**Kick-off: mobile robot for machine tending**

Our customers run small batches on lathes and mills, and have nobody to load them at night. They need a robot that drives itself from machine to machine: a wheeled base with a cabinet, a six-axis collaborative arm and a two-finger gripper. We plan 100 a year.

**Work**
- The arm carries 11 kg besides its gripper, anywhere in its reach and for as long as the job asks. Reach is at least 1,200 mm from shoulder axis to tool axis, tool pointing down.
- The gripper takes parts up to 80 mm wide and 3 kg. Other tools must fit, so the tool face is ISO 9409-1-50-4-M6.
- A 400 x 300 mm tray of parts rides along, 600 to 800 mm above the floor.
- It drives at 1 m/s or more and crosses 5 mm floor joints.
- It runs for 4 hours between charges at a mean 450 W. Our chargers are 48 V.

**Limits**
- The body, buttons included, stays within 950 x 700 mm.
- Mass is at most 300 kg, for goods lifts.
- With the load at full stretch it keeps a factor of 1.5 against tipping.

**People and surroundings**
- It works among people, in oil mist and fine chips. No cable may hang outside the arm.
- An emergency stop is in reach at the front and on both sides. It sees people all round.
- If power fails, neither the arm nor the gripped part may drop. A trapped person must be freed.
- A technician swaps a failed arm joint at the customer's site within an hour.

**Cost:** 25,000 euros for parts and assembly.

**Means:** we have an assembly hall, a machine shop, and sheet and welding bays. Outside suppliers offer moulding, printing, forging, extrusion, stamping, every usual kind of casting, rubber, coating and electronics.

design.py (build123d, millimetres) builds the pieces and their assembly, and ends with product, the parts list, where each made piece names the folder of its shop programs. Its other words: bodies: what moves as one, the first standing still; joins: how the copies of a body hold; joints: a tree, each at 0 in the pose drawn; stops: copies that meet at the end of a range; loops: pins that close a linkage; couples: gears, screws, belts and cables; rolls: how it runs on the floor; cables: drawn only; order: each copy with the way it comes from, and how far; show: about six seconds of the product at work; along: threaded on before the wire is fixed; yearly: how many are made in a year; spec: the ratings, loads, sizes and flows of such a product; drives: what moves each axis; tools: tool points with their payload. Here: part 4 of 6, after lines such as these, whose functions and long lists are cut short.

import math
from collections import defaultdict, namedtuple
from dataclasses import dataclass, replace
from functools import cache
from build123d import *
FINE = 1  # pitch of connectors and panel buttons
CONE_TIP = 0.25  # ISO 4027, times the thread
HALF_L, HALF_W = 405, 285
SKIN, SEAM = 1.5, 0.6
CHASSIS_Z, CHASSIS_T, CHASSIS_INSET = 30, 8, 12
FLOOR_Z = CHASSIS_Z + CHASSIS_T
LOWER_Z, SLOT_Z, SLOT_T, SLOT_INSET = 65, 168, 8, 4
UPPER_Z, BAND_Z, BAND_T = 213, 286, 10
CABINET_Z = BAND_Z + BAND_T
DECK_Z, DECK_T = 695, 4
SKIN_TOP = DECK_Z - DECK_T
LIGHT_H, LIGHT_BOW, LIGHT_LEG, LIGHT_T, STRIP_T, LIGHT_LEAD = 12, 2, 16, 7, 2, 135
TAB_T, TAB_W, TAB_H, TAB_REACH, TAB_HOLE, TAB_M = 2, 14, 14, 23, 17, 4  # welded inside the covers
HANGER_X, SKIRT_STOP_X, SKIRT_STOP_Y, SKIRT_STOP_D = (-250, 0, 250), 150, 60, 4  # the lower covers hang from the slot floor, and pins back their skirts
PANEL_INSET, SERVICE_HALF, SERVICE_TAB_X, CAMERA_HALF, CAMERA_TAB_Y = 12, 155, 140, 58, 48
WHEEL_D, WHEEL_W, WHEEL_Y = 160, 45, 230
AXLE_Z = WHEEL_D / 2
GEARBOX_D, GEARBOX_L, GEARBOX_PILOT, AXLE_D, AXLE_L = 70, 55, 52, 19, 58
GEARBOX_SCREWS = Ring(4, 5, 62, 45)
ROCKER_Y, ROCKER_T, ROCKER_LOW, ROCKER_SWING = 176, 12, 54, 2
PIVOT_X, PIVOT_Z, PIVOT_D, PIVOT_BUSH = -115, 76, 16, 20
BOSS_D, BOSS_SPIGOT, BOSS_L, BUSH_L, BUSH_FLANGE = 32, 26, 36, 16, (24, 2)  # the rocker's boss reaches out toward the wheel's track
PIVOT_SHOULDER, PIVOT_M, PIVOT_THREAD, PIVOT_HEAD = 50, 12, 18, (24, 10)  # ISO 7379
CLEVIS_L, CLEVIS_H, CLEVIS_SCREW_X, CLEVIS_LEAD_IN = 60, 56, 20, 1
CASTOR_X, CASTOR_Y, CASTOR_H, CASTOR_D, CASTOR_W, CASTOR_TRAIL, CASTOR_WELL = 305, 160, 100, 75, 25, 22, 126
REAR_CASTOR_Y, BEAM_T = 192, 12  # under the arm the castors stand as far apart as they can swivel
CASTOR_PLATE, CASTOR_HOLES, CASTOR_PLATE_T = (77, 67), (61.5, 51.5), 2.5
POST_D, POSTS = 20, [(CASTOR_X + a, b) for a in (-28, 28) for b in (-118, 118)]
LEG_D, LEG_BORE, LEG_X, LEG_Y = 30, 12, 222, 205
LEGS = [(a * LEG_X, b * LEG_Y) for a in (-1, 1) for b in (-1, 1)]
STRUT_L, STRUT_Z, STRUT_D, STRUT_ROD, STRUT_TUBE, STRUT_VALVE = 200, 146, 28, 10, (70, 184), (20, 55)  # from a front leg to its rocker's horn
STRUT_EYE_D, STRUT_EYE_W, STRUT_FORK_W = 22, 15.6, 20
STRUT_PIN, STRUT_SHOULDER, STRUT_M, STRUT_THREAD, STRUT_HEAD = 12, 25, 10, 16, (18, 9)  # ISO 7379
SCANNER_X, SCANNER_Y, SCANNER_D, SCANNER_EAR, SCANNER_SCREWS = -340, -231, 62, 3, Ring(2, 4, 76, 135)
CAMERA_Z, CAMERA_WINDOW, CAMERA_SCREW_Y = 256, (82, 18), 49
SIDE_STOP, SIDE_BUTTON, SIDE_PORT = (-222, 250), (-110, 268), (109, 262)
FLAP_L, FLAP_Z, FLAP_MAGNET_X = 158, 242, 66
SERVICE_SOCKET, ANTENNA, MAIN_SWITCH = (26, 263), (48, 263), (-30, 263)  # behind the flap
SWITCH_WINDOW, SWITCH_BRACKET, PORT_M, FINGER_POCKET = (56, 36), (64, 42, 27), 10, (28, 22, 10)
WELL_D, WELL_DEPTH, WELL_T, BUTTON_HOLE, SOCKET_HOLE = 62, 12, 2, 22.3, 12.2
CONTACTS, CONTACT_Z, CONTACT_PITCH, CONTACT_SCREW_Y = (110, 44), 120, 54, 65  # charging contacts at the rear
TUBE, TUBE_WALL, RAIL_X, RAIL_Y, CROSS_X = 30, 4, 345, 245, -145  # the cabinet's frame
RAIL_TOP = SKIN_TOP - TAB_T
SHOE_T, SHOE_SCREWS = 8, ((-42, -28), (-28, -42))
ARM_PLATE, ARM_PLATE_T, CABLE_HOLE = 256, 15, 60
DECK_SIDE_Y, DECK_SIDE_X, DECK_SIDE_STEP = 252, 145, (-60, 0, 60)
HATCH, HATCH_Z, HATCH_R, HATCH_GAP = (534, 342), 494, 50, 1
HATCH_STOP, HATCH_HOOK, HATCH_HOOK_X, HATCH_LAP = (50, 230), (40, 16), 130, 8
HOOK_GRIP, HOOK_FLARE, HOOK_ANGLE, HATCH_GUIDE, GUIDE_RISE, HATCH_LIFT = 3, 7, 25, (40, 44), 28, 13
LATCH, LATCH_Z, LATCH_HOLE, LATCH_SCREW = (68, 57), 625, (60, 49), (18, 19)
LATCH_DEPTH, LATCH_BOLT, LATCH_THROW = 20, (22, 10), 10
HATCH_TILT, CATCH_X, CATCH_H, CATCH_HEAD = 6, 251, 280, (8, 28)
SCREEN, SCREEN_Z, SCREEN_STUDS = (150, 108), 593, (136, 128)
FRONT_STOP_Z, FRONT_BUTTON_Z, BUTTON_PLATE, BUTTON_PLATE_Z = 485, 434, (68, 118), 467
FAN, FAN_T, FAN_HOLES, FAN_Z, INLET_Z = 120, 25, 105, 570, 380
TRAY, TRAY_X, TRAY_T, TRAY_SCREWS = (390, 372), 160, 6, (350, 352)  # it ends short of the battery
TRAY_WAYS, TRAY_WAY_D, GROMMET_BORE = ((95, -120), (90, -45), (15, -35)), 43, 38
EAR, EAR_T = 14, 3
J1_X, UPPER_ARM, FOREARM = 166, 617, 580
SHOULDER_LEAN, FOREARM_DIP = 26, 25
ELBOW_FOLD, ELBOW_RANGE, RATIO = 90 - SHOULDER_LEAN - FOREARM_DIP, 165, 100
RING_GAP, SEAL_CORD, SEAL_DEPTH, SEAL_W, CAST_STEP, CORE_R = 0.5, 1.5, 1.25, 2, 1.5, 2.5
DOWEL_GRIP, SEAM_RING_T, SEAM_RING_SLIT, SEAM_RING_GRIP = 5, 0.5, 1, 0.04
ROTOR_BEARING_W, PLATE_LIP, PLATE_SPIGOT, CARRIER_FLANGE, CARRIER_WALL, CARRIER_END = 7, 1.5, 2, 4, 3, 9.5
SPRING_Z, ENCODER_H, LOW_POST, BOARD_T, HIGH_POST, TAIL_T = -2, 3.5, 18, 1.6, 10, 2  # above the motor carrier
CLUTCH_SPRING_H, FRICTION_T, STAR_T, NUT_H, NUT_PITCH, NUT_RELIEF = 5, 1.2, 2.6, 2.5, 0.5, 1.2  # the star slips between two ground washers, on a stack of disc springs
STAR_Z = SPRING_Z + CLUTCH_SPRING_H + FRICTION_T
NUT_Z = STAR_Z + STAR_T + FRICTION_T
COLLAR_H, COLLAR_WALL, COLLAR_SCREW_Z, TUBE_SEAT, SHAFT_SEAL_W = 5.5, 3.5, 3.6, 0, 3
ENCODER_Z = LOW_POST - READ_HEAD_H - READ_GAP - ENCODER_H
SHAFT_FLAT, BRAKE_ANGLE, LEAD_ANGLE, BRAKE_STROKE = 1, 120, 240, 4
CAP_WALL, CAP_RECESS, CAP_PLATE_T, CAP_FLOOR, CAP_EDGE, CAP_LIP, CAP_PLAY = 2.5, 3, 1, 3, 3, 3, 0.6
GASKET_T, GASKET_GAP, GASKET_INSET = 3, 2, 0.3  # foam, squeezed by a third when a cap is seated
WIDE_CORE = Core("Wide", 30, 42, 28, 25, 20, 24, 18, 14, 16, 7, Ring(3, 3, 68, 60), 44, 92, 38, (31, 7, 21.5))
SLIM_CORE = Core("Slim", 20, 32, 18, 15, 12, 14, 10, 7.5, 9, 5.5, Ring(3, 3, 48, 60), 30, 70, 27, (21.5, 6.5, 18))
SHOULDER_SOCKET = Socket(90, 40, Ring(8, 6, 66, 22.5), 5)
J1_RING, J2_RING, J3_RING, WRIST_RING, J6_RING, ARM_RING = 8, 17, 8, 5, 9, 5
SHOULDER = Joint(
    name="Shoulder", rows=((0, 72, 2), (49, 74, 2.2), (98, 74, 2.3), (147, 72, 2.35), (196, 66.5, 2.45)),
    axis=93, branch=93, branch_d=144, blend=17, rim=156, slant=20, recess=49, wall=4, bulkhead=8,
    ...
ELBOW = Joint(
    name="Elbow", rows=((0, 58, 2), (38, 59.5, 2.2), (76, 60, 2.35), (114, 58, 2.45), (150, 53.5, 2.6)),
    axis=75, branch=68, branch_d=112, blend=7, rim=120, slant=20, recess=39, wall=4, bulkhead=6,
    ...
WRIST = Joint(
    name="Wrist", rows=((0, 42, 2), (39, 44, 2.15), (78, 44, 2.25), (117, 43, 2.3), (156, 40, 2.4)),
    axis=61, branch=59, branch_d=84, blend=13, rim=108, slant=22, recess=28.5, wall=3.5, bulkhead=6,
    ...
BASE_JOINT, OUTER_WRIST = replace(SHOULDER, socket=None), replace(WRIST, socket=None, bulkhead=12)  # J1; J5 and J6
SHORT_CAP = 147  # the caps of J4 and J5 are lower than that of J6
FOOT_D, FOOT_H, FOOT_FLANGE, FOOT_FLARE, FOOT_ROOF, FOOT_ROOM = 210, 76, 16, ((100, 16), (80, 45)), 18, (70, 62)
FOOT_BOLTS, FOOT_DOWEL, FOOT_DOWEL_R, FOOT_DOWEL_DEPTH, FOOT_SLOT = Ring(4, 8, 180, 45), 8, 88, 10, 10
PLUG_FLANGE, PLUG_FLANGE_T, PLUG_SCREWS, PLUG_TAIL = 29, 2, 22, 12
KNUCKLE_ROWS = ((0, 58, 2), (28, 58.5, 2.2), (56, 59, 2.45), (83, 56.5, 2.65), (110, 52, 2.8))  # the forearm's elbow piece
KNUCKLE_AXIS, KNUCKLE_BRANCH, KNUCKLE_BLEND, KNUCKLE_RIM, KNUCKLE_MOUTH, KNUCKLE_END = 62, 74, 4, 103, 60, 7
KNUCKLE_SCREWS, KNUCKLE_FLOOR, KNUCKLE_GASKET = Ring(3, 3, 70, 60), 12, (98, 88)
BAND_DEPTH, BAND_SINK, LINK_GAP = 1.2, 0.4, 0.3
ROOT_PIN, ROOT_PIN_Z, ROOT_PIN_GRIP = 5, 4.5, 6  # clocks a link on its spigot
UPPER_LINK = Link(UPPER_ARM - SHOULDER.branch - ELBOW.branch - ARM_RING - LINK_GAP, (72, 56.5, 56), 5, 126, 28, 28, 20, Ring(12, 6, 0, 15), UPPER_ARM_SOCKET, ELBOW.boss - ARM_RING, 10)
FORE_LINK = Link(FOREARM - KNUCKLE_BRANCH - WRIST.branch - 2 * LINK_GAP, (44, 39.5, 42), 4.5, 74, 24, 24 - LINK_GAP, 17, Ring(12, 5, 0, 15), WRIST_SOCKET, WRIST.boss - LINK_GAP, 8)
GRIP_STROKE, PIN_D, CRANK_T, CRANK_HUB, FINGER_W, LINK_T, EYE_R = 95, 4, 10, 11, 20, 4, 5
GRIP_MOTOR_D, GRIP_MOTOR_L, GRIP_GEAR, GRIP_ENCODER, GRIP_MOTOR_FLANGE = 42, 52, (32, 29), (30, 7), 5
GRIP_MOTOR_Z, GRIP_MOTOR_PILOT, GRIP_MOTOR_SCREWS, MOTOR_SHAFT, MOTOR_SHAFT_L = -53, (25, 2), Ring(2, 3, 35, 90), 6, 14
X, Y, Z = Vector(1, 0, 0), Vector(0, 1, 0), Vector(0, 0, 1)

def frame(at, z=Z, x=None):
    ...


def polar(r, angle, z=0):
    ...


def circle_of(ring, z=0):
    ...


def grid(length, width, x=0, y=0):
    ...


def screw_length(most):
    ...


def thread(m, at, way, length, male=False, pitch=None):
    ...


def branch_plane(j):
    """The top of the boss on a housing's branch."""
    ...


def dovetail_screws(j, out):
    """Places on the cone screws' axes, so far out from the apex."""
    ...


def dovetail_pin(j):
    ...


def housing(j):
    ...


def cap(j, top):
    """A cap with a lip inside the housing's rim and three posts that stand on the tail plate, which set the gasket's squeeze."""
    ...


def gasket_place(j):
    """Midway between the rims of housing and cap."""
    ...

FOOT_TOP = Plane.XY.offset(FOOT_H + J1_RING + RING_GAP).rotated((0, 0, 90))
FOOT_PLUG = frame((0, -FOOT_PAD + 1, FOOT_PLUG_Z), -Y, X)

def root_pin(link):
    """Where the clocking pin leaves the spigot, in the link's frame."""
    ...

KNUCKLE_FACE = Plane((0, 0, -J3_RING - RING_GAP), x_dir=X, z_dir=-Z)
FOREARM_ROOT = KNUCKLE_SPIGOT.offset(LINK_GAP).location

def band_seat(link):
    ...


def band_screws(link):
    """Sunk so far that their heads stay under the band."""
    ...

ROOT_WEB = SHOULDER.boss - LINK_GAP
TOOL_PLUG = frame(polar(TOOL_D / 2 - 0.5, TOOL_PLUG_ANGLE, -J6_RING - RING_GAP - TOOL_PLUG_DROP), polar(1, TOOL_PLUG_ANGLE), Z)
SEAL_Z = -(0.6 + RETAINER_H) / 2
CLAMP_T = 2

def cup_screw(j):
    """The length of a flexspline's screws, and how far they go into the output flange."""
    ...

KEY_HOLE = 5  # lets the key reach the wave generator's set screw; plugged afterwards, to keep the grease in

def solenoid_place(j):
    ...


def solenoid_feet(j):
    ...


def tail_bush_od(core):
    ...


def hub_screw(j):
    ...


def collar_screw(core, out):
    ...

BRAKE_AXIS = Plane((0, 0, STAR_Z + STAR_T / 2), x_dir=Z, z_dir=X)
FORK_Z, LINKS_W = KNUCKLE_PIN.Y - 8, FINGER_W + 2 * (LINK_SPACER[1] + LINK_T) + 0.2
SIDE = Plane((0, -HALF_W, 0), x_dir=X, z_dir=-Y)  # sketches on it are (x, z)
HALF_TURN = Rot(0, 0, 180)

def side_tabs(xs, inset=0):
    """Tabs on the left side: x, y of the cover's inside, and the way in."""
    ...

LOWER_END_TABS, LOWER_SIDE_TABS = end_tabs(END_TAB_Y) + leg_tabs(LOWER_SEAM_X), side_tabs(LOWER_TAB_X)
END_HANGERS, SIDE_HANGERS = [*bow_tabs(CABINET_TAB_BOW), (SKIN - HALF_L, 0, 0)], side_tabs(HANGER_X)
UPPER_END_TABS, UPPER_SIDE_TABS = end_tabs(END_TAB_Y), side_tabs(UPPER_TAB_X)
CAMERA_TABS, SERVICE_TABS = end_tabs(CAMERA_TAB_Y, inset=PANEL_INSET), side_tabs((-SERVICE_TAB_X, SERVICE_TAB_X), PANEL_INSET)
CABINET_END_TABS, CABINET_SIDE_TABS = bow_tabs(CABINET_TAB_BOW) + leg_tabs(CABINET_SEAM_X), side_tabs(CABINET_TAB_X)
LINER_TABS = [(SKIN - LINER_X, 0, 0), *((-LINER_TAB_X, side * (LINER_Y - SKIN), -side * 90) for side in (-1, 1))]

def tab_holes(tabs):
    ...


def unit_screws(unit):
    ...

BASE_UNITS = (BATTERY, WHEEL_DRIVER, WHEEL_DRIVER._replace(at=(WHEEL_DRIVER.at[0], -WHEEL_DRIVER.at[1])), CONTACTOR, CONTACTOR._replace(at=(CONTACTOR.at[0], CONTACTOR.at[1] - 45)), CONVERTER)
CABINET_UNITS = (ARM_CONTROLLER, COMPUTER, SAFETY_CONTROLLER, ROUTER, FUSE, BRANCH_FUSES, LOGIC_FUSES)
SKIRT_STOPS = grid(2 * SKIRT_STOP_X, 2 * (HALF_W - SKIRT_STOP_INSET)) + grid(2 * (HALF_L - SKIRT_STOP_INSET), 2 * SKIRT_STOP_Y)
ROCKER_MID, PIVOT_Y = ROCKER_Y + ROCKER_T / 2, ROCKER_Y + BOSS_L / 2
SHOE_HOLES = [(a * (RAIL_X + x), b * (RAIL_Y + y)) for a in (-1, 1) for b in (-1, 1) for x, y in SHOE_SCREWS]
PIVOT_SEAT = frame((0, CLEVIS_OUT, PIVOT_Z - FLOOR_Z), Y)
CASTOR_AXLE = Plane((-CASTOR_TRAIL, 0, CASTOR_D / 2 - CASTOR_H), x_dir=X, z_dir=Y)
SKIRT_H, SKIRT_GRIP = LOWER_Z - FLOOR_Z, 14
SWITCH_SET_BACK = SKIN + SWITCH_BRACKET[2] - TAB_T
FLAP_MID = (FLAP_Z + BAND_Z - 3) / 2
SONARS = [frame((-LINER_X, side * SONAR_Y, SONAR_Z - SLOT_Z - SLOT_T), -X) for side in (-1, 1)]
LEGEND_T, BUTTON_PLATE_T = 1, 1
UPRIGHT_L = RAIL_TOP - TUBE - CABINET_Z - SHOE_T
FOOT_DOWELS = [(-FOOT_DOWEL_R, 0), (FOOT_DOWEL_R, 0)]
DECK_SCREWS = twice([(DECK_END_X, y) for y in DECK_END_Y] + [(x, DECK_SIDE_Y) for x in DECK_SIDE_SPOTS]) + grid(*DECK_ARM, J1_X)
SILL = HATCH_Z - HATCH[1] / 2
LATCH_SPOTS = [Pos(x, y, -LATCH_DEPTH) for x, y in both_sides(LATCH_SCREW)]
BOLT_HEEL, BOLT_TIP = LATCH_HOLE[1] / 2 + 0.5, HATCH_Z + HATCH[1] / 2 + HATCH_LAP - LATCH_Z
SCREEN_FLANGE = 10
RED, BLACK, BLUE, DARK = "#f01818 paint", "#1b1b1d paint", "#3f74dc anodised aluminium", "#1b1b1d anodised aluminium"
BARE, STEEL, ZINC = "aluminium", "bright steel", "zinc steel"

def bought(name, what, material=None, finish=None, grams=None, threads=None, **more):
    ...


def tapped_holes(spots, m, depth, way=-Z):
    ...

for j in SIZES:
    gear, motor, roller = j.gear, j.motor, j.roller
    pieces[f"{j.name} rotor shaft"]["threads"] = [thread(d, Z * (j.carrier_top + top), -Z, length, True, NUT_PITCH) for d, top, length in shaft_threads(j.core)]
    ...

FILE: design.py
for core, number, grams in ((WIDE_CORE, 61806, (13, 12, 20, 26)), (SLIM_CORE, 61804, (9, 9, 10, 13))):
    what = f"sealed deep-groove ball bearing {number}, {core.journal} x {core.bearing_od} x {ROTOR_BEARING_W}"
    bought(f"{core.name} rotor bearing outer ring", what, "bearing steel", "ground steel", grams[0])
    bought(f"{core.name} rotor bearing inner ring", what, "bearing steel", "ground steel", grams[1])
    bought(f"{core.name} wave washer", f"wave spring washer for a {core.bearing_od} mm bore, 60 N at 1 mm working height", "spring steel", STEEL, 1, flexible=True)
    bought(f"{core.name} motor encoder ring", f"nonius magnet ring {core.encoder_d} on a hub M{core.nut} x {NUT_PITCH}", "stainless steel", "dark grey steel", grams[2],
           [thread(core.nut, (0, 0, 0), Z, ENCODER_H, pitch=NUT_PITCH)])
    bought(f"{core.name} output encoder ring", f"nonius magnet ring {core.encoder_d} on a set-screw collar, bore {core.tail}", "stainless steel", "dark grey steel", grams[3],
           [thread(3, collar_screw(core, COLLAR_WALL).position, X, COLLAR_WALL)])
    bought(f"{core.name} shaft seal", f"lip seal {core.tube} x {core.seal_od} x {SHAFT_SEAL_W}, steel-backed", "rubber FKM", "black rubber", core.tube / 12)
    bought(f"{core.name} tail bush", f"slit clip bearing {core.tail} x {tail_bush_od(core)} for sheet of {TAIL_T}", "acetal (POM)", "cream plastic", core.tube / 40, flexible=True)
what = "pin brake solenoid 24 V 3 W, stroke 4, spring applied"
bought("Brake solenoid", what, "steel", ZINC, 14)
bought("Brake pin", what, "hardened steel", STEEL, 2)
for length in (LOW_POST, HIGH_POST):
    bought(f"Standoff {length}", f"brass spacer M3 x {length} with a stud of 6", "brass", "brass", 2.5, [thread(3, -0.75 * Z, -Z, 5.25, True), thread(3, length * Z, -Z, 6)])
for name, link in (("Upper arm band", UPPER_LINK), ("Forearm band", FORE_LINK)):
    bought(name, f"flat rubber ring {0.96 * band_seat(link):.0f} x {link.band} x 1.5, stretched 4% on its seat", "rubber EPDM", "black rubber", 7)
what = "circular connector for the teach pendant, 12 poles, square flange, with dust cap"
bought("Foot connector", what, "zinc", BLACK, 55)
bought("Dust cap", what, "rubber", "black rubber", 8)
bought("Tool connector", "M8 tool socket, 4 poles, 24 V 4 A", "brass", "black plastic", 2, [thread(8, (0, 0, 0), -Z, 7, True, FINE)])
bought("Tool plug", "angled M8 push-in plug, 4 poles, 4 A, moulded on its lead", "TPU", "black plastic", 5)
bought("Wrist fuse", "self-adhesive fuse holder with fuse 5 x 20, T 12.5 A, 58 V", "PA6", "black plastic", 6)

what = "gear motor: flat brushless motor 42 x 23, 24 V 50 W, with encoder, on a planetary stage 32 x 29 of 5.8 to 1; 0.35 N m at 800 rpm and 2 A"
bought("Grip motor", what, "steel", ZINC, 270, tapped_holes(circle_of(GRIP_MOTOR_SCREWS), GRIP_MOTOR_SCREWS.m, GRIP_MOTOR_FLANGE + 1, Z))
bought("Grip motor shaft", what, "steel", STEEL, 5)
bought("Grip driver", "miniature servo drive with CAN and a lamp output, 24 V, 5 A, 30 x 30 x 8", "aluminium", "black plastic", 14)
bought("Lead screw bearing outer ring", "BEARING 6001")
bought("Lead screw bearing inner ring", "BEARING 6001")
bought("Link spacer", "thrust washer 4.2 x 8 x 1.5", "acetal (POM)", "black plastic", 0.1)
for name, length in (("Knuckle post", FINGER_W), ("Heel post", LINKS_W)):
    bought(name, f"binding post {PIN_D} x {length:.0f}, tapped M3", "steel", STEEL, length / 10, [thread(3, Z * length, -Z, 8)])
bought("Post screw", "ISO7380 M3x6", finish=STEEL)
bought("Status lamp", "signal lamp 8 mm, 24 V 20 mA", "polycarbonate", "#b01010 plastic", 3)

what = "servo gear motor 48 V 400 W, 60 x 140 with brake and encoder, on a right-angle planetary gearbox 20 to 1, 20 N m"
bought("Wheel drive", what, "aluminium and steel", "black paint", 4200, tapped_holes(circle_of(GEARBOX_SCREWS), GEARBOX_SCREWS.m, 11))
bought("Wheel axle", what, "steel", STEEL, 240, [thread(6, Z * AXLE_L, -Z, 16)])
bought("Axle key", "parallel key DIN 6885 A 6 x 6 x 28", "steel", STEEL, 7)
bought("Axle washer", "end washer 6.6 x 28 x 3", "steel", ZINC, 13)
bought("Drive wheel", f"polyurethane drive wheel {WHEEL_D} x {WHEEL_W}, bore 19 with keyway, 300 kg", "polyurethane on aluminium", "#1b1b1d rubber", 1250)
what = "swivel castor 75 x 25, polyurethane, with top plate, 150 kg"
bought("Castor plate", what, "steel", "blackened steel", 150)
bought("Castor fork", what, "steel", "blackened steel", 190)
bought("Castor wheel", what, "polyurethane", "#1b1b1d rubber", 110)
bought("Rocker bush", f"flanged sintered bush {PIVOT_D} x {PIVOT_BUSH} x {BUSH_L}", "sintered bronze", "bronze", 14)
bought("Pivot screw", "shoulder screw 16 x 50, M12, ISO 7379, 12.9", "steel", "blackened steel", 126, [thread(PIVOT_M, -Z * PIVOT_SHOULDER, -Z, PIVOT_THREAD, True)])
what = "locking gas strut 10 / 28, stroke 10, 500 N, rigid to 5 kN, with a release solenoid 24 V 6 W, locked without current"
bought("Strut tube", what, "steel", "black paint", 360)
bought("Strut rod", what, "steel", STEEL, 190)
bought("Strut screw", "shoulder screw 12 x 25, M10, ISO 7379, 12.9", "steel", "blackened steel", 46, [thread(STRUT_M, -Z * STRUT_SHOULDER, -Z, STRUT_THREAD, True)])
bought("Strut pin", "headed clevis pin 12 x 24 with a circlip groove", "hardened steel", ZINC, 29)
bought("Circlip", "shaft circlip DIN 471 12 x 1, groove 11.5 x 1.1", "spring steel", "blackened steel", 0.5, flexible=True)
bought("Battery", "LiFePO4 battery 48 V 60 Ah with BMS and thermistor, 100 A, with lifting straps", "cells in a steel case", "dark grey paint", 28000)
bought("Wheel driver", "servo driver 48 V 30 A with safe torque off and brake output", "aluminium", "black paint", 450)
bought("Contactor", "DC contactor 48 V 100 A, coil 24 V, with precharge and an auxiliary contact 24 V 3 A", "plastic", "black plastic", 330)
bought("Fuse", "fuse holder with bolt-on fuse 80 A 58 V", "plastic", "black plastic", 70)
bought("Branch fuses", "fuse block 58 V with fuses 30 A, 30 A, 30 A and 10 A", "plastic", "black plastic", 110)
bought("Logic fuses", "blade fuse block 32 V with a return bar and seven fuses: 7.5 A, 5 A and five of 3 A", "plastic", "black plastic", 90)
bought("Converter", "DC converter 48 V to 24 V 15 A", "aluminium", BARE, 520)
bought("Arm controller", "arm controller with 24 V logic, 48 V 30 A drive supply, CAN, braking chopper and through terminals for the brake loop", "steel case", "grey paint", 4200)
bought("Computer", "navigation computer 24 V 45 W", "aluminium", "dark grey paint", 1400)
bought("Safety controller", "two-channel safety controller 24 V 6 W", "plastic", "yellow plastic", 350)
bought("Router", "wireless router and switch 24 V 6 W", "aluminium", "grey paint", 220)
bought("Grommet", f"rubber grommet for a {TRAY_WAY_D} mm hole, {TRAY_WAY_D} x {GROMMET_BORE}, {TRAY_T} mm panel", "rubber", "black rubber", 6, flexible=True)
bought("Fan", "fan 120 x 25 with finger guard, 24 V 4 W", "plastic", "black plastic", 150)
bought("Scanner", "safety laser scanner 270 degrees with Ethernet, 24 V 4 W", "plastic", "#111114 plastic", 310)
CAMERA_SPOTS, CONTACT_SPOTS = ([Pos(x, 0) for x in (-half, half)] for half in (CAMERA_SCREW_Y, CONTACT_SCREW_Y))
bought("Depth camera", "depth camera, USB 5 V 3 W", "aluminium", "#111114 plastic", 95, tapped_holes(CAMERA_SPOTS, 3, 6))
what = "charging contact block, two poles, 60 V 40 A"
bought("Charging block", what, "plastic", "black plastic", 150, tapped_holes(CONTACT_SPOTS, 4, 10))
bought("Charging contact", what, "copper", "copper", 22)
bought("Light strip", "self-adhesive LED strip 24 V 2 W, white", "polyimide", "white plastic", 4)
what = "emergency stop 22 mm, mushroom 40, two NC contacts, 24 V 3 A"
BARREL = lambda length: [thread(22, (0, 0, 0), -Z, length, True, FINE)]
bought("Stop button", what, "plastic", "#1b1b1d plastic", 45, BARREL(16))
bought("Stop head", what, "plastic", "#e01414 plastic", 14)
bought("Stop legend", "emergency stop legend disc 60 x 22", "PVC", "#d9a400 plastic", 3)
bought("Push button", "lit push button 22 mm, white, 24 V 2 A", "plastic", "white plastic", 22, BARREL(16))
bought("Main switch", "battery isolator for a 22 mm hole, 58 V 100 A", "plastic", "black plastic", 130, [thread(22, (0, 0, 0), Z, 5, True, FINE)])
bought("Brake release switch", "spring-return selector switch 22 mm, two contacts, 24 V 3 A", "plastic", "black plastic", 40, BARREL(14))
bought("Antenna", "puck antenna 2.4 and 5 GHz, M12 stud", "plastic", "black plastic", 15, [thread(12, (0, 0, 0), -Z, 16, True, FINE)])
bought("Sonar", "ultrasonic sensor 24 V 0.5 W, M12 stud", "plastic", "#1b1b1d plastic", 8, [thread(12, (0, 0, 0), -Z, 16, True, FINE)])
bought("Service socket", "M12 panel socket, 8 poles, 24 V 2 A", "brass", "black plastic", 18, [thread(12, (0, 0, 0), -Z, 16, True, FINE)])
bought("Port socket", "M8 panel socket, 4 poles, 24 V 2 A", "brass", "black plastic", 7, [thread(PORT_M, (0, 0, 0), -Z, 16, True, FINE)])
bought("Port nut", "panel nut M10 x 1", "brass", "nickel", 1.5, [thread(PORT_M, (0, 0, 0), Z, 3, pitch=FINE)])
bought("Button nut", "panel nut M22 x 1", "brass", "nickel", 7, [thread(22, (0, 0, 0), Z, 4, pitch=FINE)])
bought("Socket nut", "panel nut M12 x 1", "brass", "nickel", 2, [thread(12, (0, 0, 0), Z, 3, pitch=FINE)])
bought("Flap magnet", "MAGNET 6x3")
what = "flush slam latch with sprung bolt"
bought("Latch", what, "PA6", "#1b1b1d plastic", 40, tapped_holes(LATCH_SPOTS, 4, 9, Z))
bought("Latch clamp", what, "PA6", "#1b1b1d plastic", 35)
bought("Latch bolt", what, "PA6", "#1b1b1d plastic", 5)
what = "touch screen 7 inch, 24 V 8 W"
bought("Screen", what, "plastic", "#1b1b1d plastic", 520)
bought("Screen glass", what, "glass", "#38383a plastic", 40)
bought("Weld stud", "weld stud M4 x 16", "steel", "copper", 1.7, [thread(4, Z, Z, 15, True)])
bought("Weld nut", "square weld nut DIN 928 M4", "steel", STEEL, 1, [thread(TAB_M, (0, 0, 0), Z, 3.5)])
bought("Nut M4", "ISO4032 M4")

# ---------------------------------------------------------------- putting it together

STANDARD = {"cap": ("Screw", "ISO4762"), "sunk": ("Sunk screw", "ISO10642"), "button": ("Button screw", "ISO7380"), "set": ("Set screw", "ISO4026"), "cone": ("Cone screw", "cone-point set screw ISO 4027")}
HERE, OVER = Location(), Rot(180, 0, 0)
places, bodies = defaultdict(list), defaultdict(list, chassis=[])
order, joins, joints, couples, loops, stops, drives, cables = [], [], [], [], [], [], [], []


def numbers(vector):
    return [round(value, 4) + 0.0 for value in vector]


@dataclass
class Bench:
    """Puts copies in place in its frame, on its body, and notes the steps."""

    origin: Location
    body: str
    steps: list
    travel: float

    def point(self, at):
        return numbers((self.origin * Pos(Vector(at))).position)

    def way(self, way):
        return numbers((self.origin * Pos(Vector(way))).position - self.origin.position)

    def at(self, place=HERE, body=None, travel=None):
        return Bench(self.origin * place, body or self.body, self.steps, travel or self.travel)

    def aside(self, place=HERE, body=None, travel=None):
        return Bench(self.origin * place, body or self.body, [], travel or self.travel)

    def place(self, name, at=HERE, body=None):
        places[name].append(self.origin * at)
        copy = f"{name}-{len(places[name])}"
        bodies[body or self.body].append(copy)
        return copy

    def step(self, copies, way=Z, **more):
        self.steps.append({"put": list(copies), **({"from": self.way(way), "travel": self.travel} if self.steps and "path" not in more else {}), **more})

    def put(self, name, at=HERE, way=Z, **joined):
        copy = self.place(name, at)
        self.step([copy], way)
        joins.extend([copy, other, how] for how, other in joined.items())
        return copy

    def take(self, group, name, way=Z, **more):
        name = f"{name} {1 + sum(step.get('group', '').startswith(name) for step in order)}"
        order.append({"group": name, "steps": group.steps})
        self.step([f"@{name}"], way, **more)

    def screws(self, m, length, spots, head="cap", **route):
        title, standard = STANDARD[head]
        name, by_way = f"{title} M{m}x{length}", defaultdict(list)
        point = {"material": "steel", "threads": [thread(m, (0, 0, 0), -Z, length - m / 2, True)]} if head == "cone" else {}
        bought(name, f"{standard} M{m}x{length}", finish="blackened steel", **point)
        for at in spots:
            by_way[tuple(numbers(Plane(at).z_dir))].append(self.place(name, at))
        for way, copies in by_way.items():
            self.step(copies, way, **(route or {"travel": max(self.travel, length + 10)}))

    def dowel(self, d, length, at, into, way=Z):
        bought(f"Dowel {d}x{length}", f"ISO2338 {d}x{length}")
        return self.at(travel=2 * length + 20).put(f"Dowel {d}x{length}", at, way, press=into)

    def hinge(self, name, on, moves, at=(0, 0, 0), axis=Z, **more):
        joints.append({"name": name, "type": "hinge", "on": on, "moves": moves, "at": self.point(at), "axis": self.way(axis), **more})

    def slide(self, name, on, moves, at, axis, **more):
        self.hinge(name, on, moves, at, axis, type="slide", **more)


def on_plane(points, z=0, turn=HERE):
    return [Pos(x, y, z) * turn for x, y in points]


def copies(name, piece):
    return [at * piece for at in places[name]]


# ---------------------------------------------------------------- base and cabinet, put together

SIDES = {"left": -1, "right": 1}  # it drives toward -x
wheels = []

def fit_castor(bench, name, x, y):
    bench = bench.at(Pos(x, y, CASTOR_H))
    bench.step([bench.place("Castor plate"), bench.place("Castor fork", body=f"{name} fork"), tyre := bench.place("Castor wheel", body=f"{name} wheel")], -Z)
    bench.at(travel=20).screws(8, 10, on_plane(grid(*CASTOR_HOLES), -CASTOR_PLATE_T, OVER), "button")
    bench.hinge(f"{name} swivel", bench.body, f"{name} fork")
    bench.hinge(f"{name} roll", f"{name} fork", f"{name} wheel", CASTOR_AXLE.origin, -Y)
    wheels.append([f"{name} roll", tyre])


def fit_rocker(bench, hand, side):
    block = bench.at(Pos(PIVOT_X, side * PIVOT_Y, FLOOR_Z) * Rot(0, 0, 90 - 90 * side))
    clevis = block.put("Clevis")
    block.screws(8, 20, on_plane([(-CLEVIS_SCREW_X, 0), (CLEVIS_SCREW_X, 0)], -CHASSIS_T, OVER))
    group = bench.aside(body=f"{hand} rocker", travel=120)
    rocker = group.put("Rocker", frame((0, side * ROCKER_MID, 0), -Y, X))
    boss = group.put("Rocker boss", frame((PIVOT_X, side * ROCKER_Y, PIVOT_Z), side * Y), side * Y, weld=rocker)
    group.put("Castor shelf", Pos(-CASTOR_X, side * CASTOR_Y, CASTOR_H), -Z, weld=rocker)
    for face in (-1, 1):
        group.put("Rocker bush", frame((PIVOT_X, side * PIVOT_Y + face * BOSS_L / 2, PIVOT_Z), -face * Y), face * Y, press=boss)
    fit_castor(group, f"{hand} front castor", -CASTOR_X, side * CASTOR_Y)
    drive = group.at(frame((0, side * ROCKER_Y, AXLE_Z), side * Y, -side * X))
    hub = drive.at(body=f"{hand} wheel")
    drive.step(motor := [drive.place("Wheel drive"), hub.place("Wheel axle")], -Z)
    drive.screws(GEARBOX_SCREWS.m, 20, circle_of(GEARBOX_SCREWS, ROCKER_T))
    hub.put("Axle key", way=Y)
    wheels.append([f"{hand} wheel", hub.put("Drive wheel")])
    hub.put("Axle washer", Pos(0, 0, AXLE_L + 0.5))
    hub.screws(6, 16, [Pos(0, 0, AXLE_L + 3.5)])
    bench.take(group, "rocker")
    block.at(travel=80).put("Pivot screw", PIVOT_SEAT, Y)
    bench.hinge(f"{hand} rocker", "chassis", f"{hand} rocker", (PIVOT_X, side * PIVOT_Y, PIVOT_Z), Y, range=[-ROCKER_SWING, ROCKER_SWING], holds_by="load")  # the floor sets it, through wheel and castor
    stops.extend({"joint": f"{hand} rocker", "at": end, "between": [rocker, clevis]} for end in (-ROCKER_SWING, ROCKER_SWING))
    bench.hinge(f"{hand} wheel", f"{hand} rocker", f"{hand} wheel", (0, side * WHEEL_Y, AXLE_Z), -Y)
    drives.append({"joint": f"{hand} wheel", "by": motor, "rated": 20, "peak": 50, "speed": 860, "brake": True})


def strut_bench(hand):
    """At the eye on the leg: x runs to the horn, z outward."""
    side = SIDES[hand]
    return Bench(frame((-LEG_X, side * ROCKER_MID, STRUT_Z), side * Y, X), f"{hand} strut rod", order, 60)


def fit_strut(hand):
    """While the base drives, the strut is a spring that adds 170 N to its wheel. It locks with the wheel's brake, and the robot then stands rigid on its full track."""
    strut, pin = strut_bench(hand), Pos(STRUT_L, 0, -STRUT_FORK_W / 2)
    tube = strut.at(body=f"{hand} strut tube")
    strut.step([strut.place("Strut rod"), tube.place("Strut tube")], -SIDES[hand] * Y)
    strut.at(body="chassis").put("Strut screw", Pos(0, 0, -STRUT_EYE_W / 2 - 0.2) * OVER, -Z)
    tube.at(travel=8).put("Circlip", pin * Pos(0, 0, STRUT_FORK_W + 0.1), snap=tube.at(travel=30).put("Strut pin", pin, -Z))
    strut.hinge(f"{hand} strut eye", "chassis", strut.body)
    strut.slide(f"{hand} strut", strut.body, tube.body, X * STRUT_TUBE[0], X, range=[-5, 5])
    loops.append({"between": [tube.body, f"{hand} rocker"], "at": strut.point(X * STRUT_L), "axis": strut.way(Z)})


def fit_units(bench, names, units, z, length):
    for name, unit in zip(names, units):
        bench.put(name, Pos(*unit.at, z))
        bench.screws(unit.m, length, on_plane(unit_screws(unit), z + EAR_T))


def weld_tabs(group, name, cover, tabs, z, up=Z, nuts=False):
    for x, y, way in tabs:
        inward = polar(1, way)
        corner = group.at(frame((x, y, z), inward.cross(up), inward), travel=30)
        tab = corner.put(name, way=X, weld=cover)
        if nuts:
            corner.at(travel=12).put("Weld nut", frame((TAB_HOLE, TAB_T, 0), Y, X), Y, weld=tab)


def fit_button(bench, name, at, behind, nut="Button nut"):
    """Through a panel from outside, with its nut behind."""
    bench = bench.at(at, travel=100)
    bench.step([bench.place(name)] + ([bench.place("Stop head")] if name == "Stop button" else []))
    bench.put(nut, Pos(0, 0, -behind) * OVER, -Z)


def fit_stop(bench, at):
    bench = bench.at(at, travel=30)
    bench.put("Stop legend", Pos(0, 0, -WELL_DEPTH))
    fit_button(bench, "Stop button", Pos(0, 0, LEGEND_T - WELL_DEPTH), LEGEND_T + WELL_T)


def on_front(z, inset=0):
    return frame((inset - HALF_L, 0, z), -X, -Y)


def fit_charging_block(block):
    block.step([body := block.place("Charging block"), *(pads := [block.place("Charging contact", Pos(x, 0, SKIN)) for x in (-CONTACT_PITCH / 2, CONTACT_PITCH / 2)])], -Z)
    joins.extend([pad, body, "glue"] for pad in pads)  # the block is sold with its contacts moulded in
    block.screws(4, 10, [Pos(0, 0, SKIN) * at for at in CONTACT_SPOTS], "button")


def fit_lower_covers(bench, rear):
    """One end and one side, each with its skirt; the other two are the same after a half turn. Each slides out alone once a key in the lidar slot has undone its three screws."""

    def hang(skirt, name, at, tabs, hangers, way):
        group = bench.aside(travel=40)
        weld_tabs(group, "Tab", cover := group.put(name, at), tabs, LOWER_Z)
        weld_tabs(group, "Tab", cover, hangers, SLOT_Z, -Z, nuts=True)
        skirt.take(group, "lower cover")
        skirt.screws(TAB_M, SKIRT_GRIP + TAB_T, on_plane(tab_holes(tabs), LOWER_Z + TAB_T))
        if name == "Lower rear cover":
            fit_charging_block(skirt.at(on_front(CONTACT_Z, SKIN)))
        bench.take(skirt, "skirt", way)
        bench.screws(TAB_M, 16, on_plane(tab_holes(hangers), SLOT_Z + SLOT_T), "sunk")

    group = bench.aside(travel=40)
    skirt = group.put("End skirt", Pos(0, 0, FLOOR_Z))
    for turn in (HERE, OVER):
        at = Pos(0, 0, LOWER_Z - LIGHT_H / 2) * turn
        group.put("Light strip", at, glue=skirt)
        group.put("Light lens", at, glue=skirt)
    hang(group, "Lower rear cover" if rear else "Lower front cover", HERE, LOWER_END_TABS, END_HANGERS, -X)
    group = bench.aside(travel=40)
    group.put("Bay filler", Pos(0, CHASSIS_INSET - HALF_W, CHASSIS_Z), -Z, glue=group.put("Side skirt", Pos(0, 0, FLOOR_Z)))
    hang(group, "Lower side cover", SIDE.location, LOWER_SIDE_TABS, SIDE_HANGERS, -Y)


def fit_upper_covers(bench, rear):
    """Hung under the band plate."""
    bench.put("Scanner", Pos(SCANNER_X, SCANNER_Y, BAND_Z), -Z)
    bench.screws(SCANNER_SCREWS.m, 12, [Pos(SCANNER_X, SCANNER_Y, BAND_Z - SCANNER_EAR) * at * OVER for at in circle_of(SCANNER_SCREWS)])

    def hang(group, tabs, way):
        bench.take(group, "upper cover", way)
        bench.screws(TAB_M, 16, on_plane(tab_holes(tabs), CABINET_Z))

    group = bench.aside(travel=40)
    weld_tabs(group, "Black tab", group.put("Camera panel"), CAMERA_TABS, BAND_Z, -Z, nuts=True)
    camera = group.at(on_front(CAMERA_Z, PANEL_INSET + SKIN))
    camera.put("Depth camera", way=-Z)
    camera.screws(3, 6, [Pos(0, 0, SKIN) * at for at in CAMERA_SPOTS], "button")
    hang(group, CAMERA_TABS, -Z)
    group = bench.aside(travel=40)
    face = group.at(SIDE.offset(-PANEL_INSET).location)
    weld_tabs(group, "Black tab", panel := face.put("Service panel"), SERVICE_TABS, BAND_Z, -Z, nuts=True)
    face.put("Switch bracket", frame((*MAIN_SWITCH, -SKIN), -Y, X), -Z, weld=panel)
    for name, at in (("Service socket", SERVICE_SOCKET), ("Antenna", ANTENNA)):
        fit_button(face, name, Pos(*at), SKIN, "Socket nut")
    seat = Pos(*MAIN_SWITCH, -SWITCH_SET_BACK)
    if rear:
        fit_button(face, "Brake release switch", seat, TAB_T)
    else:
        face.at(travel=70).put("Main switch", seat, -Z)
        face.put("Button nut", seat)
    hang(group, SERVICE_TABS, -Z)
    group = bench.aside(travel=40)
    weld_tabs(group, "Tab", group.put("Upper end cover"), UPPER_END_TABS, BAND_Z, -Z, nuts=True)
    hang(group, UPPER_END_TABS, -X)
    group = bench.aside(travel=40)
    weld_tabs(group, "Tab", cover := group.put("Upper side cover"), UPPER_SIDE_TABS, BAND_Z, -Z, nuts=True)
    face = group.at(SIDE.location)
    face.put("Stop well", Pos(*SIDE_STOP), -Z, weld=cover)
    fit_stop(face, Pos(*SIDE_STOP))
    fit_button(face, "Push button", Pos(*SIDE_BUTTON), SKIN)
    fit_button(face, "Port socket", Pos(*SIDE_PORT), SKIN, "Port nut")
    hang(group, UPPER_SIDE_TABS, -Y)
    group = bench.aside(SIDE.location * Pos(0, FLAP_MID), travel=20)
    flap = group.put("Service flap")
    for x in (-FLAP_MAGNET_X, FLAP_MAGNET_X):
        group.put("Flap magnet", Pos(x, 0, -PANEL_INSET), -Z, glue=flap, magnet=panel)
    bench.take(group, "flap", -Y)


def build_base():
    bench = Bench(HERE, "chassis", order, 300)
    halves = [(bench.at(turn), rear) for turn, rear in ((HERE, False), (HALF_TURN, True))]
    chassis = bench.put("Chassis plate", Pos(0, 0, CHASSIS_Z))
    for at in on_plane(SKIRT_STOPS, CHASSIS_Z):
        bench.dowel(SKIRT_STOP_D, 20, at, chassis)
    for hand, side in SIDES.items():
        fit_rocker(bench, hand, side)
    bench.step([bench.place("Castor post", at) for at in on_plane(POSTS, FLOOR_Z)])
    bench.step([bench.place("Strut leg" if x < 0 else "Lower leg", frame((x, y, FLOOR_Z), Z, -y * Y)) for x, y in LEGS])
    for spots, m, length in ((POSTS, 8, 20), (LEGS, 10, 25)):
        bench.screws(m, length, on_plane(spots, CHASSIS_Z, OVER), "button")
    for hand in SIDES:
        fit_strut(hand)
    group = bench.aside(travel=120)
    group.put("Castor beam", Pos(CASTOR_X, 0, CASTOR_H))
    for hand, side in SIDES.items():
        fit_castor(group, f"{hand} rear castor", CASTOR_X, side * REAR_CASTOR_Y)
    bench.take(group, "castor beam")
    bench.screws(8, 25, on_plane(POSTS, CASTOR_H + BEAM_T))
    fit_units(bench, ("Battery", "Wheel driver", "Wheel driver", "Contactor", "Contactor", "Converter"), BASE_UNITS, FLOOR_Z, 10)
    bench.put("Slot floor", Pos(0, 0, SLOT_Z))
    for half, rear in halves:
        fit_lower_covers(half.at(travel=140), rear)
        group = half.aside(Pos(0, 0, SLOT_Z + SLOT_T), travel=40)
        weld_tabs(group, "Black tab", group.put("Slot liner"), LINER_TABS, 0)
        for at in SONARS:
            fit_button(group, "Sonar", at, SKIN, "Socket nut")
        half.take(group, "liner")
        half.screws(TAB_M, 10, on_plane(tab_holes(LINER_TABS), SLOT_Z + SLOT_T + TAB_T))
    bench.step([bench.place("Upper leg", at) for at in on_plane(LEGS, SLOT_Z + SLOT_T)])
    top = bench.aside(travel=130)
    top.put("Band plate", Pos(0, 0, BAND_Z))
    for turn, rear in ((HERE, False), (HALF_TURN, True)):
        fit_upper_covers(top.at(turn), rear)
    bench.take(top, "top")
    bench.screws(10, 140, on_plane(LEGS, CABINET_Z))


def weld_frame(bench):
    group, rail_z = bench.aside(travel=60), RAIL_TOP - TUBE / 2
    plate = group.put("Arm plate", Pos(J1_X, 0, SKIN_TOP - ARM_PLATE_T))
    cross = group.place("Cross rail", Pos(CROSS_X, 0, rail_z) * Rot(0, 0, 90))
    rails = {1: group.put("Side rail", Pos(0, RAIL_Y, rail_z), Y, weld=plate)}
    group.step([cross])
    ends = [group.put("End rail", turn * Pos(-RAIL_X, 0, rail_z) * Rot(0, 0, 90), weld=rails[1]) for turn in (HERE, HALF_TURN)]
    rails[-1] = group.put("Side rail", HALF_TURN * Pos(0, RAIL_Y, rail_z), -Y, weld=plate)
    joins.extend([[cross, rails[1], "weld"], *([other, rails[-1], "weld"] for other in (cross, *ends))])
    for k, (a, b) in enumerate(((1, 1), (-1, 1), (-1, -1), (1, -1))):
        corner = Pos(a * RAIL_X, b * RAIL_Y, CABINET_Z)
        upright = group.put("Upright", corner * Pos(0, 0, SHOE_T + UPRIGHT_L / 2) * Rot(0, 90, 0), -Z, weld=rails[b])
        group.put("Shoe", corner * Rot(0, 0, 90 * k), -Z, weld=upright)
    bench.take(group, "frame")
    bench.screws(8, 16, on_plane(SHOE_HOLES, CABINET_Z + SHOE_T))
    return plate


def fit_hatch(face, hand, panel, backing):
    """Its foot is pushed against the guides and lowered, its hooks go in behind the sill, and it slams shut. Unlatched, it tilts out onto its catches and is lifted away."""
    door = face.aside(body=f"{hand} hatch")
    hatch = door.put("Hatch")
    for side in (-1, 1):
        door.put("Hatch hook", frame((side * HATCH_HOOK_X, SILL, -SKIN), X, -Z), -Z, weld=hatch)
        catch = door.put("Hatch catch", frame((side * CATCH_X, SILL + CATCH_H, -SKIN), -X, -Z), -Z, weld=hatch)
    face.take(door, "hatch", path=[face.way(Y * HATCH_LIFT), face.way(Z * 50)], turn={"at": face.point((0, SILL, 0)), "axis": face.way(X), "angle": HATCH_TILT})
    latch, from_above = face.at(Pos(0, LATCH_Z), door.body), [face.way(-Z * 100), face.way(Y * 200)]
    latch.step([latch.place("Latch clamp"), bolt := latch.place("Latch bolt", body=f"{hand} latch bolt")], path=[face.way(-Y * 30), *from_above])
    latch.put("Latch")
    latch.screws(4, 10, [Pos(0, 0, -2) * at * OVER for at in LATCH_SPOTS], "button", path=from_above)
    face.hinge(f"{hand} hatch", "chassis", door.body, (0, SILL, 0), X, range=[0, HATCH_TILT], after={f"{hand} latch": LATCH_THROW}, lifts_off=True, holds_by=[bolt, panel])
    stops.append({"joint": f"{hand} hatch", "at": HATCH_TILT, "between": [catch, backing]})
    latch.slide(f"{hand} latch", door.body, f"{hand} latch bolt", Y * BOLT_TIP, -Y, range=[0, LATCH_THROW], holds_by="hand")  # the latch's own spring throws it


def fit_side_panel(bench, hand):
    group = bench.aside(travel=40)
    face = group.at(SIDE.location)
    panel = face.put("Side panel")
    weld_tabs(group, "Tab", panel, CABINET_SIDE_TABS, CABINET_Z)
    weld_tabs(group, "Side cleat", panel, side_tabs((-DECK_SIDE_X, DECK_SIDE_X)), SKIN_TOP, -Z)
    for side in (-1, 1):
        backing = face.put("Hatch stop", Pos(side * (HATCH[0] / 2 - HATCH_LAP + HATCH_STOP[0] / 2), HATCH_Z, -SKIN), -Z, weld=panel)
        face.put("Hatch guide", Pos(side * (HATCH_HOOK_X + HATCH_HOOK[0] + 0.4), SILL + GUIDE_RISE - HATCH_GUIDE[1] / 2, -SKIN), -Z, weld=panel)
    bench.take(group, "side panel")
    bench.screws(TAB_M, 10, on_plane(tab_holes(CABINET_SIDE_TABS), CABINET_Z + TAB_T))
    fit_hatch(bench.at(SIDE.location, travel=40), hand, panel, backing)


def fit_end_skin(bench, rear):
    group = bench.aside(travel=60)
    skin = group.put("Rear skin" if rear else "Front skin")
    weld_tabs(group, "Tab", skin, CABINET_END_TABS, CABINET_Z)
    weld_tabs(group, "End cleat", skin, [(SKIN - HALF_L, 0, 0)], SKIN_TOP, -Z)
    if rear:
        fan = group.at(on_front(FAN_Z))
        fan.put("Fan", Pos(0, 0, -SKIN), -Z)
        fan.screws(4, 30, on_plane(grid(FAN_HOLES, FAN_HOLES)), "button")
        fan.step([fan.place("Nut M4", at) for at in on_plane(grid(FAN_HOLES, FAN_HOLES), -SKIN - FAN_T, OVER)], -Z)
    else:
        group.put("Stop well", on_front(FRONT_STOP_Z), X, weld=skin)
        screen = group.at(on_front(SCREEN_Z, SKIN))
        for at in on_plane(grid(*SCREEN_STUDS), 0, OVER):
            screen.put("Weld stud", Pos(0, 0, 0.03) * at, -Z, weld=skin)
        screen.step([screen.place("Screen"), screen.place("Screen glass")], -Z)
        screen.step([screen.place("Nut M4", at) for at in on_plane(grid(*SCREEN_STUDS), -SCREEN_FLANGE, OVER)], -Z)
        group.put("Button plate", on_front(0), -X, glue=skin)
        fit_button(group, "Push button", on_front(FRONT_BUTTON_Z, -BUTTON_PLATE_T), SKIN + BUTTON_PLATE_T)
    bench.take(group, "end skin")
    bench.screws(TAB_M, 10, on_plane(tab_holes(CABINET_END_TABS), CABINET_Z + TAB_T))
    if not rear:
        fit_stop(bench, on_front(FRONT_STOP_Z))


def build_cabinet():
    bench = Bench(HERE, "chassis", order, 450)
    bench.put("Equipment tray", Pos(0, 0, CABINET_Z))
    bench.screws(TAB_M, 14, on_plane(grid(*TRAY_SCREWS, TRAY_X), CABINET_Z + TRAY_T))
    bench.at(travel=30).step([bench.place("Grommet", at) for at in on_plane(TRAY_WAYS, CABINET_Z)])
    fit_units(bench, ("Arm controller", "Computer", "Safety controller", "Router", "Fuse", "Branch fuses", "Logic fuses"), CABINET_UNITS, CABINET_Z + TRAY_T, 8)
    plate = weld_frame(bench)
    for turn, rear in ((HERE, False), (HALF_TURN, True)):
        fit_end_skin(bench.at(turn), rear)
    for hand, turn in zip(SIDES, (HERE, HALF_TURN)):
        fit_side_panel(bench.at(turn), hand)
    bench.put("Deck", Pos(0, 0, SKIN_TOP))
    bench.screws(4, 12, on_plane(DECK_SCREWS, DECK_Z), "sunk")
    return plate


# ---------------------------------------------------------------- arm, put together


class Module:
    """One joint of the arm. It is built, closed, zeroed and run on the bench, and goes on and off the robot whole."""

    def __init__(self, name, j, origin, turn, case, output, housing=None, cap=None, clutch=None, swing=(-360, 360)):
        self.name, self.j, self.output, self.cap, self.clutch = name, j, output, cap or f"{j.name} cap", clutch or j
        self.origin, self.socket, self.branch = origin, origin * Rot(0, 0, turn), origin * branch_plane(j).location
        self.top = SHORT_CAP if self.cap == "Wrist cap" else j.top
        self.case = case = Bench(origin, case, [], j.top)
        self.out = case.at(Rot(0, 0, turn), output)
        self.housing = case.put(housing or f"{j.name} housing")
        hub, seal, roller = self.out.aside(travel=40), case.aside(Pos(0, 0, j.roller_z), travel=40), Pos(0, 0, j.roller_z)
        self.flange = hub.put(f"{j.name} output flange")
        seal.put(f"{j.name} retainer")
        seal.put(f"{j.name} seal", Pos(0, 0, SEAL_Z), -Z)
        hub.take(seal, "retainer")
        hub.step([hub.place(f"{j.name} output bearing inner ring", roller), case.place(f"{j.name} output bearing outer ring", roller)])
        hub.put(f"{j.name} cup seat")
        case.at(travel=60).take(hub, "output bearing", -Z)  # both seats are faced 0.03 short of the measured rings, so that the screws clamp them; drawn flush
        m = j.ring_screws.m
        case.at(travel=60).screws(m, screw_length(j.retainer_t + 2.5 * m), [at * OVER for at in circle_of(j.ring_screws, j.parting)], "sunk")
        self.fit_drive(*swing)

    def pin(self, bench, neighbour):
        """The dowel in the collar's floor keeps the joint's zero through an exchange."""
        bench = Bench(self.socket, self.output, bench.steps, 40)
        bench.dowel(self.j.output.dowel, 2 * DOWEL_GRIP, Pos(dovetail_pin(self.j) - Z * DOWEL_GRIP), neighbour)

    def couple(self, neighbour, ring, width, slit):
        """Cone screws, turned from outside, draw the dovetail down onto the collar's floor; friction then holds about twice the joint's peak torque."""
        tail, bench = self.j.output, Bench(self.socket, self.output, order, 40)
        bench.screws(tail.screws.m, tail.length, dovetail_screws(self.j, tail.length + CONE_TIP * tail.screws.m / 2), "cone")
        band = bench.place(ring, Pos(0, 0, -width - RING_GAP) * Rot(0, 0, slit))
        order.append({"put": [band], "in_place": "opened"})
        joins.append([band, neighbour, "clamp"])

    def fit_cartridge(self):
        """Wave generator, motor, brake and motor encoder are built and run on the bench, and go in as one."""
        j, core, case = self.j, self.j.core, self.case.aside(travel=100)
        rotor = case.at(body=f"{self.name} rotor")
        shaft = rotor.put(f"{j.name} rotor shaft")
        rotor.put(f"{core.name} shaft seal", Pos(0, 0, j.spline_z), -Z, press=shaft)
        magnets = rotor.put(f"{j.name} rotor", glue=shaft)
        for z, way in ((j.carrier_top - CARRIER_END, Z), (j.front_bearing, -Z)):  # the rear one floats under its wave washer; the front one locates the rotor
            rotor.step([inner := rotor.place(f"{core.name} rotor bearing inner ring", Pos(0, 0, z)), outer := case.place(f"{core.name} rotor bearing outer ring", Pos(0, 0, z))], way)
            joins.append([inner, shaft, "press"])  # k5 and retaining compound; the journal is drawn at its nominal size
        case.put(f"{j.name} bearing plate", way=-Z, glue=outer)
        cam = rotor.put(f"{j.name} wave generator", way=-Z, glue=shaft)
        rotor.screws(3, 6, [frame(hub_screw(j), X)], "set", travel=j.plate_od / 2)
        case.at(travel=20).screws(KEY_HOLE, 5, [frame((j.plate_od / 2 - 0.5, 0, hub_screw(j).Z), X)], "set")
        case.put(f"{core.name} wave washer", Pos(0, 0, j.carrier_top - PLATE_LIP - 1))  # 2.5 high when free; drawn as a flat ring at its working height
        carrier = case.aside(travel=60)
        pot = carrier.put(f"{j.name} motor carrier")
        carrier.step([stator := carrier.place(f"{j.name} stator"), carrier.place(f"{j.name} winding")], -Z)
        joins.append([stator, pot, "glue"])
        case.take(carrier, "stator")
        self.fit_brake(case, rotor)
        self.case.take(case, "cartridge")
        seat = j.plate_top - PLATE_SPIGOT + CARRIER_FLANGE
        self.case.screws(j.plate_screws.m, screw_length(seat - j.ledge + 2.5 * j.plate_screws.m), circle_of(j.plate_screws, seat))
        return cam, [stator, magnets]

    def fit_brake(self, case, rotor):
        """With the pin in the star, the nut is turned until a torque wrench on the shaft slips at the clutch's torque, and is then locked with threadlocker.
        That holds 1.5 times the rated load, stops a moving arm at half the gear's momentary limit, and falls by a tenth with 0.2 mm of wear."""
        j, core, clutch = self.j, self.j.core, rotor.at(Pos(0, 0, self.j.carrier_top))
        clutch.put(f"{self.clutch.name} clutch spring", Pos(0, 0, SPRING_Z))
        clutch.put(f"{core.name} friction washer", Pos(0, 0, STAR_Z - FRICTION_T))
        star = clutch.at(body=f"{self.name} brake star").put(f"{core.name} brake star", Pos(0, 0, STAR_Z))
        washer = clutch.put(f"{core.name} friction washer", Pos(0, 0, STAR_Z + STAR_T))
        clutch.put(f"{core.name} clutch nut", Pos(0, 0, NUT_Z))
        case.hinge(f"{self.name} clutch", rotor.body, f"{self.name} brake star", holds_by=[washer, star])
        brake = case.at(solenoid_place(j))
        brake.step(unit := [brake.place("Brake solenoid"), brake.place("Brake pin", body=f"{self.name} brake pin")], X)
        # Current holds the pin back; without it the unit's spring throws the pin between the star's arms
        brake.slide(f"{self.name} brake", case.body, f"{self.name} brake pin", BRAKE_AXIS.origin, -X, range=[0, BRAKE_STROKE], holds_by=unit)
        case.screws(2.5, 6, [at * Pos(0, 0, 2) for at in solenoid_feet(j)])
        clutch.put(f"{core.name} motor encoder ring", Pos(0, 0, ENCODER_Z))

    def fit_drive(self, low, high):
        j, core, case, out, gear = self.j, self.j.core, self.case, self.out, self.j.gear
        out.put(f"{j.name} output tube", glue=self.flange)
        cup = out.put(f"{j.name} flexspline")
        out.put(f"{j.name} clamp ring", Pos(0, 0, j.cup_z + gear.boss_t))
        out.screws(gear.cup_screws.m, cup_screw(j)[0], circle_of(gear.cup_screws, j.cup_z + gear.boss_t + CLAMP_T))
        case.put(f"{j.name} circular spline")
        m = gear.spline_screws.m
        case.screws(m, screw_length(gear.w + 2 * m + 2), circle_of(gear.spline_screws, j.spline_top))
        cam, motor = self.fit_cartridge()
        case.step([case.place(f"Standoff {LOW_POST}", at) for at in circle_of(core.posts, j.carrier_top)])
        case.put(f"{core.name} driver board", Pos(0, 0, j.board_z))
        encoder = case.at(Pos(0, 0, j.collar_z), self.output, 40)
        encoder.put(f"{core.name} output encoder ring")
        encoder.screws(3, 3, [collar_screw(core, 3)], "set")
        case.step([case.place(f"Standoff {HIGH_POST}", at) for at in circle_of(core.posts, j.board_z + BOARD_T)])
        tail = case.aside(Pos(0, 0, j.tail_z), travel=20)
        tail.put(f"{core.name} tail bush", Pos(0, 0, TAIL_T) * OVER, snap=tail.put(f"{core.name} tail plate"))
        case.take(tail, "tail")
        case.put(f"{j.name} cap gasket", gasket_place(j))
        cap = case.put(self.cap)
        case.screws(3, 10, circle_of(core.posts, j.tail_z + TAIL_T + CAP_FLOOR))
        case.put(f"{j.name} cap plate", Pos(0, 0, self.top - CAP_RECESS), glue=cap)  # on adhesive tape: it is prised off for the screws
        moves_case = self.name in ("J1", "J2")
        on, moves = (self.output, case.body) if moves_case else (case.body, self.output)
        case.hinge(self.name, on, moves, range=[low, high])
        case.hinge(f"{self.name} rotor", case.body, f"{self.name} rotor")
        couples.append({"follows": f"{self.name} rotor", "drive": self.name, "ratio": RATIO if moves_case else -RATIO, "between": [cam, cup], "unit": True})
        drives.append({"joint": self.name, "by": motor, **dict(zip(("rated", "peak", "speed"), j.duty)), "brake": True})


def socket_dowel(bench, socket, into):
    """The bench's frame is the socket's."""
    bench.dowel(socket.dowel, 2 * DOWEL_GRIP, Pos(socket.screws.pcd / 2, 0, -DOWEL_GRIP), into)


def on_tip(link, j, gap):
    """A housing on a link's tip, in the link's frame."""
    return frame((-j.axis, 0, link.length + gap + j.branch), X, -Z)


def fit_link(bench, name, link, spigot, module, ring=None):
    """The link is screwed to the next housing from inside, then pushed over its spigot and pin until it seats; its screws clamp its wall to the spigot."""
    bench.at(root_pin(link)).dowel(ROOT_PIN, 10, Pos(0, 0, -ROOT_PIN_GRIP), spigot)
    socket_dowel(Bench(module.branch, bench.body, module.case.steps, 40), link.socket, module.housing)
    group = Bench(bench.origin, bench.body, module.case.steps, 40)
    if ring:
        group.put(ring, Pos(0, 0, link.length + 0.05), -Z)
    group.put(name, way=-Z)
    m = link.socket.screws.m
    group.screws(m, screw_length(link.flange + 2.5 * m), [at * OVER for at in circle_of(link.socket.screws, link.length - link.recess - link.flange)])
    bench.take(group, name.lower())
    bench.at(travel=30).screws(link.screws.m, screw_length(3.4 * link.screws.m), band_screws(link), "sunk")
    bench.steps.append({"put": [bench.place(f"{name} band")], "in_place": "threaded"})  # it waits on the tube's waist and is rolled over the screws


def hang_on(module, group, name, neighbour, *ring):
    """A group whose collar goes over the dovetail of a joint that is already on the arm."""
    module.pin(group, neighbour)
    Bench(module.socket, module.output, order, 40).take(group, name, -Z)
    module.couple(neighbour, *ring)

def build_arm(plate):
    bench = Bench(Pos(J1_X, 0, DECK_Z), "chassis", order, 80)
    for x, y in FOOT_DOWELS:
        bench.dowel(FOOT_DOWEL, 28, Pos(x, y, -DECK_T - ARM_PLATE_T), plate)
    foot = bench.put("Foot")
    bench.screws(FOOT_BOLTS.m, 25, circle_of(FOOT_BOLTS, FOOT_FLANGE - FOOT_BOLTS.m - 0.5))
    plug = bench.at(FOOT_PLUG)
    plug.step([plug.place("Foot connector"), plug.place("Dust cap")])
    plug.screws(3, 8, on_plane(grid(PLUG_SCREWS, PLUG_SCREWS), PLUG_FLANGE_T), "button")

    # J1 bears no weight, so it has the elbow's lighter clutch: a hand can swing the arm aside
    j1 = Module("J1", BASE_JOINT, bench.origin * FOOT_TOP.location, 0, "shoulder", "chassis", "Base housing", clutch=ELBOW)
    j1.pin(bench, foot)
    bench.take(j1.case, "J1")
    j1.couple(foot, "Base seam ring", J1_RING, 0)

    j2, branch = Module("J2", SHOULDER, j1.branch * Rot(0, 0, SHOULDER_LEAN), -SHOULDER_LEAN, "upper arm", "shoulder"), Bench(j1.branch, "shoulder", order, 80)
    j2.pin(branch, j1.housing)
    branch.take(j2.case, "J2")
    j2.couple(j1.housing, "Shoulder seam ring", J2_RING, 90)

    root = Bench(j2.branch * Pos(0, 0, -ROOT_WEB), "upper arm", order, 80)
    socket_dowel(root.at(Pos(0, 0, ROOT_WEB)), SHOULDER_SOCKET, j2.housing)
    spigot = root.put("Root flange")
    root.screws(SHOULDER_SOCKET.screws.m, 25, circle_of(SHOULDER_SOCKET.screws, UPPER_LINK.spigot_l))
    straight = 180 - ELBOW_FOLD
    j3 = Module("J3", ELBOW, root.origin * on_tip(UPPER_LINK, ELBOW, ARM_RING), ELBOW_FOLD, "upper arm", "forearm", swing=(straight - ELBOW_RANGE, straight + ELBOW_RANGE))
    fit_link(root, "Upper arm", UPPER_LINK, spigot, j3, "Arm seam ring")

    group = Bench(j3.socket * KNUCKLE_FACE.location.inverse(), "forearm", [], 40)
    knuckle = group.put("Elbow piece")
    hang_on(j3, group, "elbow piece", knuckle, "Elbow seam ring", J3_RING, 180)
    elbow, top = Bench(group.origin, "forearm", order, 40), KNUCKLE_ROWS[-1][0] - CAP_RECESS
    lid = elbow.aside()
    lid.put("Wrist fuse", Pos(0, 0, KNUCKLE_RIM), -Z, glue=(cap := lid.put("Elbow piece cap")))
    lid.put("Elbow piece gasket", Pos(0, 0, KNUCKLE_RIM + GASKET_GAP / 2), -Z)
    elbow.take(lid, "elbow cap")
    elbow.screws(KNUCKLE_SCREWS.m, 10, circle_of(KNUCKLE_SCREWS, top), "sunk")
    elbow.put("Elbow piece cap plate", Pos(0, 0, top), glue=cap)

    fore = elbow.at(FOREARM_ROOT)
    j4 = Module("J4", WRIST, fore.origin * on_tip(FORE_LINK, WRIST, LINK_GAP), -FOREARM_DIP, "forearm", "wrist 1", "Forearm housing")
    fit_link(fore, "Forearm", FORE_LINK, knuckle, j4)

    behind = branch_plane(OUTER_WRIST).location.inverse()
    j5 = Module("J5", OUTER_WRIST, j4.socket * behind, -90, "wrist 1", "wrist 2")
    hang_on(j4, j5.case, "J5", j5.housing, "Wrist seam ring", WRIST_RING, 0)
    j6 = Module("J6", OUTER_WRIST, j5.socket * behind, 0, "wrist 2", "hand", cap="Tool cap")
    hang_on(j5, j6.case, "J6", j6.housing, "Black seam ring", WRIST_RING, -90)

    group = j6.out.aside(travel=40)
    flange = group.put("Tool flange")
    connector = group.at(TOOL_PLUG).put("Tool connector")
    hang_on(j6, group, "tool flange", flange, "Tool seam ring", J6_RING, 60)
    return (j1, j2, j3, j4, j5, j6), elbow, flange, connector
